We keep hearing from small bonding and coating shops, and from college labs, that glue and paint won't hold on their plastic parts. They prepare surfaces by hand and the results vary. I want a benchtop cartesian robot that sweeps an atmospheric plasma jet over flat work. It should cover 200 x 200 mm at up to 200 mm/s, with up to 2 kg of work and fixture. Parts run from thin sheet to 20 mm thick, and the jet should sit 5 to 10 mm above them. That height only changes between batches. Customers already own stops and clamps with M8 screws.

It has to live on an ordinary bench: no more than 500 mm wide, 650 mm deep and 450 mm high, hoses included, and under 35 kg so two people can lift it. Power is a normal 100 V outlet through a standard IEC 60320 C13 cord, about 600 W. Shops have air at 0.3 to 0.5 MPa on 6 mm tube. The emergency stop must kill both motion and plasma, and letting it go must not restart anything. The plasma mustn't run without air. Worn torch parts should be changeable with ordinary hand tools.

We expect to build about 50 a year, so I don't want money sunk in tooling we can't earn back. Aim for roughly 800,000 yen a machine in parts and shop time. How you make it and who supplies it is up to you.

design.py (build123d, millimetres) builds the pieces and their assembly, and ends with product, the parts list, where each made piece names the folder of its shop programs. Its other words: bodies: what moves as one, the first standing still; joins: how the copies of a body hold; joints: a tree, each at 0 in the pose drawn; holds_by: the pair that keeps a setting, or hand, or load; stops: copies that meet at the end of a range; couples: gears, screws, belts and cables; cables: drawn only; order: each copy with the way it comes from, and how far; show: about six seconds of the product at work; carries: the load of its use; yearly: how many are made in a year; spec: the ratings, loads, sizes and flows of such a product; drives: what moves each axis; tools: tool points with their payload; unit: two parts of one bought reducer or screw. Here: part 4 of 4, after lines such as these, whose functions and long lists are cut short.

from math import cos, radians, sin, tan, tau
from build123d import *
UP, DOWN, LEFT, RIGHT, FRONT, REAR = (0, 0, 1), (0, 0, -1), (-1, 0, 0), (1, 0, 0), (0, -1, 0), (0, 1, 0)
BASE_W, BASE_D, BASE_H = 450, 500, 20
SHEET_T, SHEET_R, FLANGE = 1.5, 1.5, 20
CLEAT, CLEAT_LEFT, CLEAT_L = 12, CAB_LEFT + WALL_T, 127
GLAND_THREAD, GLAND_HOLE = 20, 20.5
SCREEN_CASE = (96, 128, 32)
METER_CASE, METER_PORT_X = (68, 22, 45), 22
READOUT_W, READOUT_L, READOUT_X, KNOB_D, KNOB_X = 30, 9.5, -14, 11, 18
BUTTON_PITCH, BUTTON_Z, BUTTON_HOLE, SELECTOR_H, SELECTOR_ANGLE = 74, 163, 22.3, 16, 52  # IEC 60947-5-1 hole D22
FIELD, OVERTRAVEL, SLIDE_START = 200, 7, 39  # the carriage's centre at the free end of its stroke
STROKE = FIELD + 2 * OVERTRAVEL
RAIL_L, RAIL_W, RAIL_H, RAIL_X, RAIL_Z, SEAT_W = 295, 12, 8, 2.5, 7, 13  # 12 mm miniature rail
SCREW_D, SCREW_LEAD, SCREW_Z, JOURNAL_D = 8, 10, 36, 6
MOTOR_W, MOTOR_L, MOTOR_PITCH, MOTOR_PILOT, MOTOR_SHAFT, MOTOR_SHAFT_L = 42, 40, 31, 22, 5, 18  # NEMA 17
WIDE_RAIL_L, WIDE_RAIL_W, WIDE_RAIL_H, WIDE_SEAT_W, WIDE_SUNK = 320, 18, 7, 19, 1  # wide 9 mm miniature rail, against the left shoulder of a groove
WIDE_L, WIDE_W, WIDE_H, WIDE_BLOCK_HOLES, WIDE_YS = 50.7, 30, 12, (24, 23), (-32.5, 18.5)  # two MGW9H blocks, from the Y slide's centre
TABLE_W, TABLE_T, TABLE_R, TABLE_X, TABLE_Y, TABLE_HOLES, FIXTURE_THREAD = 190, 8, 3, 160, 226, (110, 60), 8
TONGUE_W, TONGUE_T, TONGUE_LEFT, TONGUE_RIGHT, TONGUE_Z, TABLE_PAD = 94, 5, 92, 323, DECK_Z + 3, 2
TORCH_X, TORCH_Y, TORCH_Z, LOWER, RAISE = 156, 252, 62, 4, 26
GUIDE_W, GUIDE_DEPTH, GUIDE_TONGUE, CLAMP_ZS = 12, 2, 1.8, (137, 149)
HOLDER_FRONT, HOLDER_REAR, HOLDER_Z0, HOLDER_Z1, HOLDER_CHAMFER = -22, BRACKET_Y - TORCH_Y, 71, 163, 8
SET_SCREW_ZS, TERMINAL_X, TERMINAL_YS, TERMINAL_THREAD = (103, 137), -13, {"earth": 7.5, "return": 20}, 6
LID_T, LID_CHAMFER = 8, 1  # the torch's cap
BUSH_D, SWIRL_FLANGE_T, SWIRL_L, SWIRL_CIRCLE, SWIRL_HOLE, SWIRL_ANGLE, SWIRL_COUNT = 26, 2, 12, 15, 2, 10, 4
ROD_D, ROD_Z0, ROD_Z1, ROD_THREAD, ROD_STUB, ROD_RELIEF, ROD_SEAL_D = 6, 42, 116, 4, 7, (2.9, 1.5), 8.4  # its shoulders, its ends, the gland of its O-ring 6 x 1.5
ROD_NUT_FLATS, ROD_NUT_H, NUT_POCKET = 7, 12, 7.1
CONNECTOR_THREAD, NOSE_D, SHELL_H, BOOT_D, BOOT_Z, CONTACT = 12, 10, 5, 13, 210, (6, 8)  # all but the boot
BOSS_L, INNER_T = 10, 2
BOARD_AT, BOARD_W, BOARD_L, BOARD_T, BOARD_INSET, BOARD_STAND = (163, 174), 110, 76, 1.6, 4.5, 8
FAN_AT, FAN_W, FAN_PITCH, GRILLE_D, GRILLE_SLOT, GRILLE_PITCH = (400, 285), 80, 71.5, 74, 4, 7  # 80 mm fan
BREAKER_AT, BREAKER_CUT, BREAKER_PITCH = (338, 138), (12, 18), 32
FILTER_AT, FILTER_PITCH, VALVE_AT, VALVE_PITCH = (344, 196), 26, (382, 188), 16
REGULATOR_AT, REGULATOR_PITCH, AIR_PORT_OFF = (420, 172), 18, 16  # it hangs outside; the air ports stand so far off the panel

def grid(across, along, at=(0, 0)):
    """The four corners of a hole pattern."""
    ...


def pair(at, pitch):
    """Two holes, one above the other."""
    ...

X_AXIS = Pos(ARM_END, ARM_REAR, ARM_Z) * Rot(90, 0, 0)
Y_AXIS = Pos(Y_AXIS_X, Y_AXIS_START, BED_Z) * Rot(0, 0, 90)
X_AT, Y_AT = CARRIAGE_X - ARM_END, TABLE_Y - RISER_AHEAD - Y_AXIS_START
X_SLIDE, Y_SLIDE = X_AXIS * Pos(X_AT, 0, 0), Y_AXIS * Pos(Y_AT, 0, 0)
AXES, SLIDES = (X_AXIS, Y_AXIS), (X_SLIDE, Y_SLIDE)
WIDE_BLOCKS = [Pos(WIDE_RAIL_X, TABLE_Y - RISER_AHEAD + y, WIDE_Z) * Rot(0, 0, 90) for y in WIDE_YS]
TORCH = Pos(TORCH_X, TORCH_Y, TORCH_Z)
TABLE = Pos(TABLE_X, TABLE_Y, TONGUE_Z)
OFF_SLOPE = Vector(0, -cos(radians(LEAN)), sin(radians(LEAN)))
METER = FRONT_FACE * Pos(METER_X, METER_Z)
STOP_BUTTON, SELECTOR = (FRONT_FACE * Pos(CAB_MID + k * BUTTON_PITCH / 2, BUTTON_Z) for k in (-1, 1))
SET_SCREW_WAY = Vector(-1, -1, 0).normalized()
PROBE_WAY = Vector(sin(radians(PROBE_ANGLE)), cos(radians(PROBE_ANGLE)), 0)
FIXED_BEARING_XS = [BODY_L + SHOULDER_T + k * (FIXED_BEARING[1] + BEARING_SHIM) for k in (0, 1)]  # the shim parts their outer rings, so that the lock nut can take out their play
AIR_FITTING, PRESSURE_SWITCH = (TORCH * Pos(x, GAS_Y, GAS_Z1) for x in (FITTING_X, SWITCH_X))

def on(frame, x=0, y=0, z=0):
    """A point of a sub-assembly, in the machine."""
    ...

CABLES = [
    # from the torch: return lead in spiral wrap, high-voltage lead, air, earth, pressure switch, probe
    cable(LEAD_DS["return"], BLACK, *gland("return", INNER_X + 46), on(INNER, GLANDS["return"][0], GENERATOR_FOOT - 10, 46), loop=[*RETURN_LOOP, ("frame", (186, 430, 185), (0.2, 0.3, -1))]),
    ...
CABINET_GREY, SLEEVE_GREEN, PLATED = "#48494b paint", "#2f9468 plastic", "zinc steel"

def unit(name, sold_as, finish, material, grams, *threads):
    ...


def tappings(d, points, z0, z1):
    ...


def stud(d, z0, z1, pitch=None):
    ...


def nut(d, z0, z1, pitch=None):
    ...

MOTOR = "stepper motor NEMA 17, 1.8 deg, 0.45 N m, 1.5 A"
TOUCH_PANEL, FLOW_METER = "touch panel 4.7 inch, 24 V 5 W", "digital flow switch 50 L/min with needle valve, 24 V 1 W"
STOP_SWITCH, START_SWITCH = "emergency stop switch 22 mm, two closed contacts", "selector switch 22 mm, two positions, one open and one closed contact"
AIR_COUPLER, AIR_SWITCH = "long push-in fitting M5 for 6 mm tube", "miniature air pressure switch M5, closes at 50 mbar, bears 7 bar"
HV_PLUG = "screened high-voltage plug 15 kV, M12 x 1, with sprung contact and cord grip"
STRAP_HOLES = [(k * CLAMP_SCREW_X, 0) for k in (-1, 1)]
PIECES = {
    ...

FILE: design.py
    **unit("Bearing shim", "shim ring DIN 988 13 x 19, 0.1 to 0.5, chosen and stacked at assembly", "steel", "steel", 0.3),
    **unit("Lock nut", "bearing lock nut M6 x 0.75, 12 x 5, with set screw", "blackened steel", "steel", 4, nut(JOURNAL_D, 0, 5, 0.75)),
    **unit("Bed washer", "toothed lock washer DIN 6798 A 5.3", "zinc steel", "steel", 0.3),
    **unit("Earth lug", "crimp ring terminal M4 for 1.5 to 2.5 mm2", "zinc steel", "copper", 1),
    **unit("Cable clip", "screw-on stand-off cable clip for 5 mm", "white plastic", "PA6", 1),
    **unit("Earth washer", "toothed lock washer DIN 6798 A 4.3", "zinc steel", "steel", 0.2),
    **unit("Coupling", "slit clamp coupling 16 x 20, bores 5 and 5, 1 N m", "aluminium", "aluminium", 9),
    **unit("Motor stator", MOTOR, "black paint", "steel", 220, *tappings(3, grid(MOTOR_PITCH, MOTOR_PITCH), 0, 4.5)),
    **unit("Motor rotor", MOTOR, "steel", "steel", 60),
    **unit("Buffer", "urethane bumper 5 x 10", "#c98a2b rubber", "rubber", 0.3),
    **unit("Home and limit sensor", "magnetic proximity limit switch, 24 V NPN", "black plastic", "PBT", 4),
    **unit("Insulator sleeve", "alumina tube 9.5 x 6.35", "white ceramic", "ceramic", 9),
    **unit("Rod nut", "hexagon spacer M4 x 12, 7 across flats", "brass", "brass", 3, nut(ROD_THREAD, 0, ROD_NUT_H)),
    **unit("High-voltage connector", HV_PLUG, SLEEVE_GREEN, "PBT", 11), **unit("Connector contact", HV_PLUG, "brass", "brass", 2),
    **unit("Connector shell", HV_PLUG, "chrome", "brass", 6, stud(CONNECTOR_THREAD, 0, 1 - LID_T)),
    **unit("Clamp spring", "four disc springs DIN 2093 C 10 in series, 2.2 high when free", "blackened steel", "spring steel", 0.5),
    **unit("Air fitting", AIR_COUPLER, "chrome", "brass", 6, stud(5, 0, -5)), **unit("Air sleeve", AIR_COUPLER, SLEEVE_GREEN, "PBT", 1),
    **unit("Pressure switch", AIR_SWITCH, "#2a3fa8 plastic", "PBT", 1), **unit("Pressure switch stem", AIR_SWITCH, "chrome", "brass", 2, stud(5, 0, -4.5)),
    **unit("Temperature probe", "screw-in thermal switch M3, opens at 180 C, PTFE lead", "brass", "brass", 2, stud(3, 0, -3)),
    **unit("Earth terminal", "screw-in earth terminal M6 with 11 mm sleeve", SLEEVE_GREEN, "brass", 12, stud(TERMINAL_THREAD, 0, -LID_T)),
    **unit("Return terminal", "screw-in earth terminal M6 with 10 mm sleeve", SLEEVE_GREEN, "brass", 14, stud(TERMINAL_THREAD, 0, -LID_T)),
    **unit("Terminal washer", "toothed lock washer DIN 6798 A 6.4", "zinc steel", "steel", 0.4),
    **unit("Earth clip", "rubber-lined P-clip for 4 mm", "blackened steel", "steel", 3), **unit("Return clip", "rubber-lined P-clip for 8 mm", "blackened steel", "steel", 5),
    **unit("Cover pin", "self-clinching locating pin 4 x 6", "stainless steel", "stainless steel", 0.6),
    **unit("Return gland", "cable gland M20 for 8 mm", "black plastic", "PA6", 12, stud(GLAND_THREAD, 0, -9, 1.5)),
    **unit("Service gland", "cable gland M20 with four-hole seal", "black plastic", "PA6", 12, stud(GLAND_THREAD, 0, -9, 1.5)),
    **unit("High-voltage gland", "cable gland M20 for 7 mm", "black plastic", "PA6", 12, stud(GLAND_THREAD, 0, -9, 1.5)),
    **unit("Gland nut", "gland lock nut M20 x 1.5", "black plastic", "PA6", 2, nut(GLAND_THREAD, 0, 4, 1.5)),
    **unit("Touch panel", TOUCH_PANEL, "#222224 plastic", "PC-ABS V0", 360, *tappings(4, STRAP_HOLES, -SCREEN_CASE[2], 8 - SCREEN_CASE[2])),
    **unit("Touch glass", TOUCH_PANEL, "#465260 plastic", "glass", 30),
    **unit("Flow meter", FLOW_METER, "#ecebe6 plastic", "PBT", 110, *tappings(4, STRAP_HOLES, -METER_CASE[2], 8 - METER_CASE[2])),
    **unit("Flow readout", FLOW_METER, "#7a1018 plastic", "acrylic", 1), **unit("Flow knob", FLOW_METER, "chrome", "brass", 6),
    **unit("Stop button", STOP_SWITCH, "#5c0d12 plastic", "PA6", 30, stud(22, 0, -14, 1)), **unit("Stop mushroom", STOP_SWITCH, "#c4141f plastic", "PC", 8),
    **unit("Start selector", START_SWITCH, "black plastic", "PA6", 30, stud(22, 0, -14, 1)),
    **unit("Selector hub", START_SWITCH, "black plastic", "PA6", 4), **unit("Selector knob", START_SWITCH, "#0fa05a plastic", "PC", 0.5),
    **unit("Ring nut", "ring nut M22 x 1 for panel switches", "black plastic", "PA6", 2, nut(22, 0, 6, 1)),
    **unit("Weld boss", "weld boss with M4 inside thread, 8 x 10", "steel", "mild steel S235", 3, nut(4, 0, BOSS_L)),
    **unit("Mounting rail", "top-hat rail EN 60715 35 x 7.5", "zinc steel", "steel", 65),
    **unit("Power supply", "rail power supply 100 V to 24 V 120 W", "aluminium", "aluminium", 600),
    **unit("Controller", "programmable controller with two pulse outputs, 24 V 6 W", "#35373a plastic", "PC-ABS V0", 260),
    **unit("Safety relay", "two-channel safety relay with monitored reset, two 6 A contacts, 24 V 2 W", "#e3c318 plastic", "PA6 V0", 170),
    **unit("Contactor", "three-pole contactor 12 A with mirror contact, coil 24 V 3 W", "#d5d5d0 plastic", "PA6 V0", 180),
    **unit("Terminal row", "terminal blocks 2.5 mm2, L N PE", "#9a9c9a plastic", "PA6 V0", 45),
    **unit("Plasma generator", "plasma generator with high-voltage transformer, 100 V 450 W", "aluminium", "aluminium", 1700),
    **unit("Stepper driver", "two-phase stepper driver 24 V 2 A", "#1d1f22 paint", "aluminium", 110),
    **unit("Board spacer", "hexagon spacer M3 x 8, male and female", "brass", "brass", 1.5, stud(3, 0, -5), nut(3, BOARD_STAND, 2)),
    **unit("Fan", "fan 80 mm 24 V 2 W with M4 inserts", "black plastic", "PBT", 85, *tappings(4, grid(FAN_PITCH, FAN_PITCH), 0, 10)),
    **unit("Mains inlet", "mains inlet IEC 60320 C14, 10 A", "black plastic", "PA6 V0", 12),
    **unit("Breaker", "two-pole circuit breaker with rocker switch, 10 A", "black plastic", "PA6 V0", 45, *tappings(4, pair((0, 0), BREAKER_PITCH), 0, 8)),
    **unit("Noise filter", "mains noise filter 250 V 10 A", "zinc steel", "steel", 110, *tappings(4, pair((0, 0), FILTER_PITCH), 0, 8)),
    **unit("Solenoid valve", "two-way solenoid valve for 6 mm tube, 24 V 3 W", "#3a3c3f plastic", "aluminium", 90, *tappings(4, pair((0, 0), VALVE_PITCH), 0, 8)),
    **unit("Filter regulator", "air filter regulator 0.05 to 0.7 MPa with gauge and drain, for 6 mm tube", "#c8c8c0 paint", "aluminium", 140, *tappings(4, pair((0, 0), REGULATOR_PITCH), 0, 8)),
    **unit("Air bulkhead", "push-in bulkhead with two elbows for 6 mm tube, M12 x 1", "chrome", "brass", 24, stud(12, -SHEET_T, 9, 1)),
}


def copies(name, first, last):
    return [f"{name}-{k}" for k in range(first, last + 1)]


def share(name, k, count=1):
    """The copies of a piece that belong to the X actuator (k = 0), the Y actuator (1) or the wide rail (2)."""
    return copies(name, k * count + 1, (k + 1) * count)


def carriage(k):
    return [copy for name, count in (("Guide block", 2), ("Block screw", 8), ("Nut housing", 1), ("Magnet", 1), ("Ball nut", 1), ("Flange screw", 4), ("Saddle", 1),
                                     ("Saddle screw", 3), ("Saddle dowel", 2), ("Plate screw", 6)) for copy in share(name, k, count)]


def spindle(k):
    return [copy for name, count in (("Ball screw", 1), ("Fixed bearing inner ring", 2), ("Lock nut", 1), ("Far bearing inner ring", 1), ("Retaining ring", 1),
                                     ("Coupling", 1), ("Motor rotor", 1)) for copy in share(name, k, count)]


def put(what, way=None, travel=40, **more):
    step = {"put": [what] if isinstance(what, str) else what, **more}
    return {**step, "from": [round(v, 4) for v in way], "travel": travel} if way is not None else step


def group(name, *steps):
    return {"group": name, "steps": list(steps)}


def actuator_steps(k):
    """Builds one actuator on the bench. The flange screws stay slack until both ends' bearings are in, and are tightened with the nut run up to the bearing block.

    The lock nut is run up until the fixed bearings have no play, and is then locked by its set screw.
    """
    name, mine = "XY"[k], lambda piece, count=1: share(piece, k, count)
    plane = Plane(AXES[k])
    motor, side, out = plane.x_dir, plane.y_dir, plane.z_dir
    blocks, bearings = mine("Guide block", 2), list(zip(mine("Fixed bearing inner ring", 2), mine("Fixed bearing outer ring", 2)))
    return [
        group(f"{name} slide", put(mine("Guide rail") + blocks[:1]), put(blocks[1], motor, 200), put(mine("Nut housing"), out), put(mine("Magnet"), -side), put(mine("Block screw", 8), out, 50),
              put(mine("Ball screw") + mine("Ball nut"), motor, 310), put(mine("Flange screw", 4), motor, 20)),
        group(f"{name} end cap", put(mine("End cap")), put(mine("Buffer", 2)[0], motor)),
        group(f"{name} bearing block", put(mine("Bearing block")), put(mine("Buffer", 2)[1], -motor)),
        group(f"{name} motor", put(mine("Motor stator") + mine("Motor rotor")), put(mine("Motor housing"), -motor, 50), put(mine("Motor screw", 4), -motor, 50)),
        group(f"{name} actuator", put(mine("Actuator body")), put(f"@{name} slide", motor, 330), put(mine("Rail screw", 6), -out), put(mine("Mount dowel", 2), -out),
              put(mine("End dowel", 4)[:2], -motor), put(mine("End dowel", 4)[2:], motor),
              put(f"@{name} bearing block", motor, 60), put(mine("End screw", 8)[4:], motor, 50),
              put(list(bearings[0]), motor), put(mine("Bearing shim"), motor), put(list(bearings[1]), motor), put(mine("Lock nut"), motor),
              put(mine("Far bearing inner ring") + mine("Far bearing outer ring"), -motor), put(mine("Retaining ring"), -side),
              put(f"@{name} end cap", -motor), put(mine("End screw", 8)[:4], -motor),
              put(mine("Coupling"), motor), put(f"@{name} motor", motor, 50), put(mine("Housing screw", 4), motor, 30),
              put(mine("Saddle"), out), put(mine("Saddle screw", 3), out), put(mine("Saddle dowel", 2), out),
              put(mine("Cover band"), out), put(mine("Band clip", 2), out), put(mine("Band screw", 4), out),
              put(mine("Home and limit sensor", 2), -side), put(mine("Sensor screw", 4), -side)),
    ]


RAIL_UNITS = ["Power supply-1", "Controller-1", "Safety relay-1", "Contactor-1", "Terminal row-1"]

# The screws of the actuators, carriages and straps go in with medium thread lock, and the rod nut with a strong one; the pressure switch and the cross way's plug get thread sealant.
# The screws of the sensors and the height clamp stay dry, and so do the electrode, the terminals and the earth screws.
# Sheet pieces are coated after their welds and clinch nuts, with threads and earth points masked.
# Anodised and painted aluminium has its threads masked, and bed and post their screw seats too, since the screws carry the earth.
ORDER = [
    *[group(f"foot {k}", put(f"Foot-{k}"), put(f"Foot nut-{k}", UP)) for k in range(1, 5)],
    group("base", put("Deck-1"), put(copies("Stiffener", 1, 2), DOWN), put("Weld boss-7", UP), put(copies("Deck nut", 1, 5), DOWN), put(copies("Foot block", 1, 4), DOWN),
          put(copies("Corner screw", 1, 4), UP), put(copies("Cleat", 1, 2), UP), put(copies("Cleat screw", 1, 4), DOWN),
          *[put(f"@foot {k}", DOWN) for k in range(1, 5)]),
    put("@base"),
    *actuator_steps(0), *actuator_steps(1),
    group("wide guide", put(["Wide rail-1", "Wide block-1"]), put("Wide block-2", REAR, 220)),
    group("table arm", put("Tongue-1"), put("Riser-1", UP), put(copies("Tongue screw", 1, 3), DOWN), put("Table-1", UP), put(copies("Table screw", 1, 4), DOWN)),
    group("axes", put("Bed-1"), put("@Y actuator", UP), put(share("Actuator screw", 1, 4), DOWN),
          put("@wide guide", UP, 90), put(share("Rail screw", 2, 6), DOWN),
          put(copies("Post dowel", 1, 2), UP), put("Post-1", UP, 100), put("Gusset-1", UP, 150), put(copies("Gusset screw", 1, 2), REAR), put(copies("Post screw", 1, 4), DOWN),
          put("@table arm", LEFT, 60), put(share("Block screw", 2, 8), UP, 70), put("Bridge plate-1", UP), put(share("Plate screw", 1, 6), UP),
          put("Drive link-1", UP), put(copies("Link screw", 1, 4), UP),
          put(copies("Earth washer", 4, 5), UP), put(copies("Earth lug", 8, 9), UP), put(copies("Earth screw", 3, 4), UP),
          put("@X actuator", FRONT, 80), put(share("Actuator screw", 0, 4), REAR), put("Carriage plate-1", FRONT), put(share("Plate screw", 0, 6), FRONT)),
    put("@axes", UP, 60), put(copies("Bed washer", 1, 5), UP), put(copies("Bed screw", 1, 5), UP),
    put("Earth washer-2", UP), put("Earth lug-5", UP), put("Earth lug-6", UP), put("Earth screw-1", UP),
    group("cabinet", put("Left wall-1"), put(copies("Weld boss", 1, 6), RIGHT), put("Shell-1", RIGHT, 160),
          put(copies("Panel nut", 1, 5), LEFT, 20), put(copies("Panel nut", 8, 10), FRONT, 10), put(copies("Cover pin", 1, 2), LEFT, 20),
          put(["Return gland-1", "Service gland-1", "High-voltage gland-1"], LEFT), put(copies("Gland nut", 1, 3), RIGHT),
          put(["Touch panel-1", "Touch glass-1"], OFF_SLOPE, 60), put("Screen clamp-1", -OFF_SLOPE, 50), put(copies("Strap screw", 1, 2), -OFF_SLOPE),
          put(["Flow meter-1", "Flow readout-1", "Flow knob-1"], FRONT, 70), put("Meter clamp-1", REAR, 60), put(copies("Strap screw", 3, 4), REAR),
          put(["Stop button-1", "Stop mushroom-1"], FRONT, 60), put(["Start selector-1", "Selector hub-1", "Selector knob-1"], FRONT, 60), put(copies("Ring nut", 1, 2), REAR, 60)),
    put("@cabinet", path=[[0, 0, CLEAT + 0.5], [-460, 0, 0]]), put(copies("Shell screw", 1, 2), FRONT), put("Shell screw-3", LEFT),
    group("controls", put("Inner panel-1"), put(copies("Panel nut", 11, 17) + copies("Small panel nut", 1, 8), LEFT),
          put("Mounting rail-1", RIGHT), put(copies("Mounting rail screw", 1, 2), RIGHT), put("Cable clip-1", RIGHT), put("Cable clip screw-1", RIGHT),
          put(RAIL_UNITS, RIGHT),
          put("Plasma generator-1", RIGHT), put(copies("Generator screw", 1, 4), RIGHT), put(copies("Stepper driver", 1, 2), RIGHT), put(copies("Driver screw", 1, 4), RIGHT),
          put(copies("Board spacer", 1, 4), RIGHT), put("Interface board-1", RIGHT), put(copies("Board screw", 1, 4), RIGHT)),
    put("@controls", RIGHT, 150), put(copies("Inner panel screw", 1, 6), RIGHT),
    group("rear", put("Rear panel-1"), put(copies("Panel nut", 6, 7), LEFT), put(copies("Small panel nut", 9, 10), FRONT), put("Earth stud-1", REAR),
          *[put(copy, FRONT) for copy in ("Earth washer-1", "Earth lug-1", "Earth nut-1", *copies("Earth lug", 2, 4), "Earth nut-2")],
          put("Air bulkhead-1", REAR), put("Bulkhead nut-1", FRONT), put("Mains inlet-1", REAR), put(copies("Inlet screw", 1, 2), REAR),
          put(["Fan-1", "Breaker-1", "Noise filter-1", "Solenoid valve-1"], FRONT), put(copies("Unit screw", 1, 10), REAR),
          put("Filter regulator-1", REAR), put(copies("Regulator screw", 1, 2), FRONT)),
    put("@rear", REAR, 60), put(copies("Rear screw", 1, 5), REAR),
    put(copies("Bracket dowel", 1, 2), FRONT), put("Torch bracket-1", FRONT), put(copies("Bracket screw", 1, 4), FRONT),
    group("gas block", put("Gas block-1"), put("Cross way plug-1", RIGHT), put(["Pressure switch stem-1", "Pressure switch-1"], UP), put(["Air fitting-1", "Air sleeve-1"], UP)),
    group("swirl ring", put("Swirl ring-1"), put("Bush O-ring-1", UP), put("Insulator sleeve-1", UP)),
    group("top bush", put("Top bush-1"), put("Rod O-ring-1", DOWN), put("Bush O-ring-2", DOWN, 60)),
    group("rod", put("Electrode rod-1"), put("Rod nut-1", UP)),
    group("cap", put("Torch cap-1"), put(copies("Cap dowel", 1, 2), DOWN)),
    group("torch", put("Torch barrel-1"), put(copies("Barrel O-ring", 1, 2), UP, 100), put("Torch holder-1", UP, 110), put(copies("Barrel set screw", 1, 2), SET_SCREW_WAY),
          put("@top bush", UP, 70), put("@swirl ring", DOWN, 80), put("@rod", UP, 150), put("@cap", UP), put(copies("Cap screw", 1, 2), UP),
          put(["High-voltage connector-1", "Connector shell-1", "Connector contact-1"], UP, 60),
          put(copies("Terminal washer", 1, 2), UP, 60), put("Earth terminal-1", UP, 60), put("Return terminal-1", UP, 60),
          put("Lead stay-1", UP, 60), put(copies("Stay screw", 1, 2), UP, 60), put("Return clip-1", REAR), put("Lead clip screw-1", REAR), put("Earth clip-1", FRONT), put("Lead clip nut-1", FRONT),
          put("Electrode-1", DOWN), put("Discharge tube-1", DOWN), put("Collar-1", DOWN, 60), put("Temperature probe-1", PROBE_WAY), put("Nozzle-1", DOWN),
          put("Nozzle set screw-1", FRONT), put("Port O-ring-1", FRONT), put("@gas block", FRONT), put(copies("Gas block screw", 1, 2), FRONT)),
    put("@torch", FRONT, 80), put(copies("Clamp washer", 1, 2), REAR), put(copies("Clamp spring", 1, 2), REAR), put(copies("Height clamp screw", 1, 2), REAR),
    group("cover", put("Right cover-1"), *[put(copy, LEFT) for copy in ("Weld boss-8", "Earth washer-3", "Earth lug-7", "Earth screw-2")]),
    put("@cover", RIGHT), put(copies("Cover screw", 1, 7), RIGHT),
]

CLINCHED = [("Deck nut", "Deck-1", 1, 5), ("Panel nut", "Shell-1", 1, 5), ("Panel nut", "Rear panel-1", 6, 7), ("Panel nut", "Left wall-1", 8, 10),
            ("Panel nut", "Inner panel-1", 11, 17), ("Small panel nut", "Inner panel-1", 1, 8), ("Small panel nut", "Rear panel-1", 9, 10)]

JOINS = [
    *[[copy, "Deck-1", "weld"] for copy in copies("Stiffener", 1, 2)],  # MIG stitch welds
    ["Left wall-1", "Shell-1", "weld"],  # TIG corner seam, ground flush
    *[[copy, "Left wall-1", "weld"] for copy in copies("Weld boss", 1, 6)], ["Weld boss-7", "Deck-1", "weld"], ["Weld boss-8", "Right cover-1", "weld"],  # stud welds
    *[[copy, sheet, "press"] for nuts, sheet, first, last in CLINCHED for copy in copies(nuts, first, last)], ["Earth stud-1", "Rear panel-1", "press"],
    *[[copy, "Shell-1", "press"] for copy in copies("Cover pin", 1, 2)],
    ["Touch glass-1", "Touch panel-1", "glue"],
    *[[copy, "Torch cap-1", "press"] for copy in copies("Cap dowel", 1, 2)],
    *[[copy, "Bed-1", "press"] for copy in copies("Post dowel", 1, 2)],
    *[[copy, "Carriage plate-1", "press"] for copy in copies("Bracket dowel", 1, 2)],
    *[[copy, "Mounting rail-1", "snap"] for copy in RAIL_UNITS],  # their own catches
    *[join for k in (0, 1) for join in (
        *[[copy, f"Actuator body-{k + 1}", "press"] for copy in share("End dowel", k, 4) + share("Mount dowel", k, 2)],
        *[[copy, f"Saddle-{k + 1}", "press"] for copy in share("Saddle dowel", k, 2)],
        [f"Buffer-{2 * k + 1}", f"End cap-{k + 1}", "press"], [f"Buffer-{2 * k + 2}", f"Bearing block-{k + 1}", "press"],
        [f"Magnet-{k + 1}", f"Nut housing-{k + 1}", "glue"],
        [f"Coupling-{k + 1}", f"Ball screw-{k + 1}", "clamp"], [f"Coupling-{k + 1}", f"Motor rotor-{k + 1}", "clamp"])],
]

X_RANGE, Y_RANGE = ([SLIDE_START - now, SLIDE_START + STROKE - now] for now in (X_AT, Y_AT))
RUNNING_THRUST, PEAK_THRUST, SPEED = 85, 250, 200  # 0.15 and 0.45 N m at the motor, 90% through the screw; 1,200 rpm
SELECTOR_ON = 180 - 2 * SELECTOR_ANGLE
SWEEP_ENDS = (X_RANGE[1] - OVERTRAVEL, X_RANGE[0] + OVERTRAVEL)  # the field, from the place at rest
SWEEP_LINES = [round(Y_RANGE[0] + OVERTRAVEL + k * FIELD / 3) for k in range(4)]
RASTER = [step for k, y in enumerate(SWEEP_LINES)  # the table's ramps stay under 2 m/s2, so that loose work doesn't slide
          for step in ({"move": {"Y": y}, "seconds": 0.5}, {"move": {"X": SWEEP_ENDS[k % 2]}, "seconds": 1, "steady": True})]

product = {
    "name": "Benchtop cartesian plasma surface treatment robot",
    "yearly": 50,
    "pieces": PIECES,
    "bodies": {
        "frame": ["Deck-1"],
        "x carriage": [*carriage(0), "Carriage plate-1", "Torch bracket-1", *copies("Bracket dowel", 1, 2), *copies("Bracket screw", 1, 4)],
        "x screw": spindle(0),
        "y carriage": [*carriage(1), "Bridge plate-1", "Drive link-1", *copies("Link screw", 1, 4), "Riser-1", *copies("Wide block", 1, 2), *share("Block screw", 2, 8), "Tongue-1",
                       *copies("Tongue screw", 1, 3), "Table-1", *copies("Table screw", 1, 4), "Earth washer-5", "Earth lug-9", "Earth screw-4"],
        "y screw": spindle(1),
        "torch": [f"{name}-1" for name in ("Torch holder", "Torch barrel", "Swirl ring", "Insulator sleeve", "Top bush", "Rod O-ring", "Electrode rod", "Electrode", "Rod nut", "Torch cap",
                                           "High-voltage connector", "Connector shell", "Connector contact", "Earth terminal", "Return terminal", "Lead stay", "Earth clip", "Return clip",
                                           "Lead clip screw", "Lead clip nut", "Discharge tube", "Collar", "Temperature probe", "Nozzle", "Nozzle set screw", "Gas block", "Port O-ring",
                                           "Cross way plug", "Air fitting", "Air sleeve", "Pressure switch", "Pressure switch stem")]
        + [copy for name in ("Clamp washer", "Clamp spring", "Height clamp screw", "Barrel O-ring", "Bush O-ring", "Barrel set screw", "Gas block screw", "Cap dowel", "Cap screw",
                             "Stay screw", "Terminal washer") for copy in copies(name, 1, 2)],
        "stop mushroom": ["Stop mushroom-1"], "selector knob": ["Selector hub-1", "Selector knob-1"], "flow knob": ["Flow knob-1"],
    },
    "joins": JOINS,
    "joints": [
        {"name": "X", "type": "slide", "on": "frame", "moves": "x carriage", "at": on(X_SLIDE, z=RAIL_Z + RAIL_H / 2), "axis": RIGHT, "range": X_RANGE},
        {"name": "Y", "type": "slide", "on": "frame", "moves": "y carriage", "at": on(WIDE_BLOCKS[0], WIDE_L / 2, 0, WIDE_RAIL_H / 2), "axis": REAR, "range": Y_RANGE},
        {"name": "X screw", "type": "hinge", "on": "frame", "moves": "x screw", "at": on(X_AXIS, FIXED_BEARING_XS[1], 0, SCREW_Z), "axis": RIGHT},
        {"name": "Y screw", "type": "hinge", "on": "frame", "moves": "y screw", "at": on(Y_AXIS, FIXED_BEARING_XS[1], 0, SCREW_Z), "axis": REAR},
        {"name": "nozzle height", "type": "slide", "on": "x carriage", "moves": "torch", "at": on(TORCH, 0, HOLDER_REAR, CLAMP_ZS[0]), "axis": UP, "range": [-LOWER, RAISE],
         "holds_by": ["Clamp washer-1", "Torch bracket-1"]},
        {"name": "stop", "type": "slide", "on": "frame", "moves": "stop mushroom", "at": on(STOP_BUTTON), "axis": REAR, "range": [0, 4], "holds_by": ["Stop mushroom-1", "Stop button-1"]},
        {"name": "start", "type": "hinge", "on": "frame", "moves": "selector knob", "at": on(SELECTOR), "axis": FRONT, "range": [0, SELECTOR_ON],
         "holds_by": ["Selector hub-1", "Start selector-1"]},
        {"name": "air flow", "type": "hinge", "on": "frame", "moves": "flow knob", "at": on(METER, KNOB_X), "axis": FRONT, "holds_by": ["Flow knob-1", "Flow meter-1"]},
    ],
    "stops": [
        *[stop for k, (name, ends) in enumerate((("X", X_RANGE), ("Y", Y_RANGE))) for stop in (
            {"joint": name, "at": ends[0], "between": [f"Nut housing-{k + 1}", f"Buffer-{2 * k + 1}"]},
            {"joint": name, "at": ends[1], "between": [f"Ball nut-{k + 1}", f"Buffer-{2 * k + 2}"]})],
        {"joint": "nozzle height", "at": -LOWER, "between": ["Height clamp screw-1", "Torch bracket-1"]},
        {"joint": "nozzle height", "at": RAISE, "between": ["Height clamp screw-2", "Torch bracket-1"]},
    ],
    "couples": [{"follows": f"{name} screw", "drive": name, "ratio": -360 / SCREW_LEAD, "between": [f"Ball screw-{k}", f"Ball nut-{k}"], "unit": True} for k, name in enumerate("XY", 1)],
    "drives": [{"joint": name, "by": [f"Motor stator-{k}", f"Motor rotor-{k}"], "rated": RUNNING_THRUST, "peak": PEAK_THRUST, "speed": SPEED} for k, name in enumerate("XY", 1)],
    "tools": [{"on": "Nozzle-1", "at": on(TORCH), "payload_kg": 1}, {"on": "Table-1", "at": on(TABLE, z=TONGUE_T + TABLE_PAD + TABLE_T), "payload_kg": 2}],
    "carries": [{"on": ["Table-1"], "newtons": 20}],
    "cables": CABLES,
    "order": ORDER,
    "show": [{"move": {"start": SELECTOR_ON, "X": SWEEP_ENDS[1]}, "seconds": 0.7}, *RASTER, {"move": {"start": 0, "X": 0, "Y": 0}, "seconds": 0.9}],
    "spec": {"size": [BASE_W, BASE_D, 390], "grams": 30000, "volts": 100, "watts": 600, "hot": {"Electrode-1": 200, "Nozzle-1": 150},
             # a part that is too tall is driven into the nozzle, and pushes back on the table
             "loads": [*[{"on": "Nozzle-1", "newtons": PEAK_THRUST, "way": way, "at": on(TORCH, z=4)} for way in (FRONT, LEFT)],
                       {"on": "Table-1", "newtons": PEAK_THRUST, "way": REAR, "at": on(TABLE, -TABLE_W / 2, 0, TONGUE_T + TABLE_PAD + TABLE_T)}],
             # the needle valve leaves about 0.1 bar in the torch; the regulator's 3 bar reach it only if the orifice is blocked
             "flows": [{"of": "air", "bar": 3, "in": on(AIR_FITTING, z=30), "out": on(TORCH, z=2), "bore": SWIRL_HOLE}]},
}
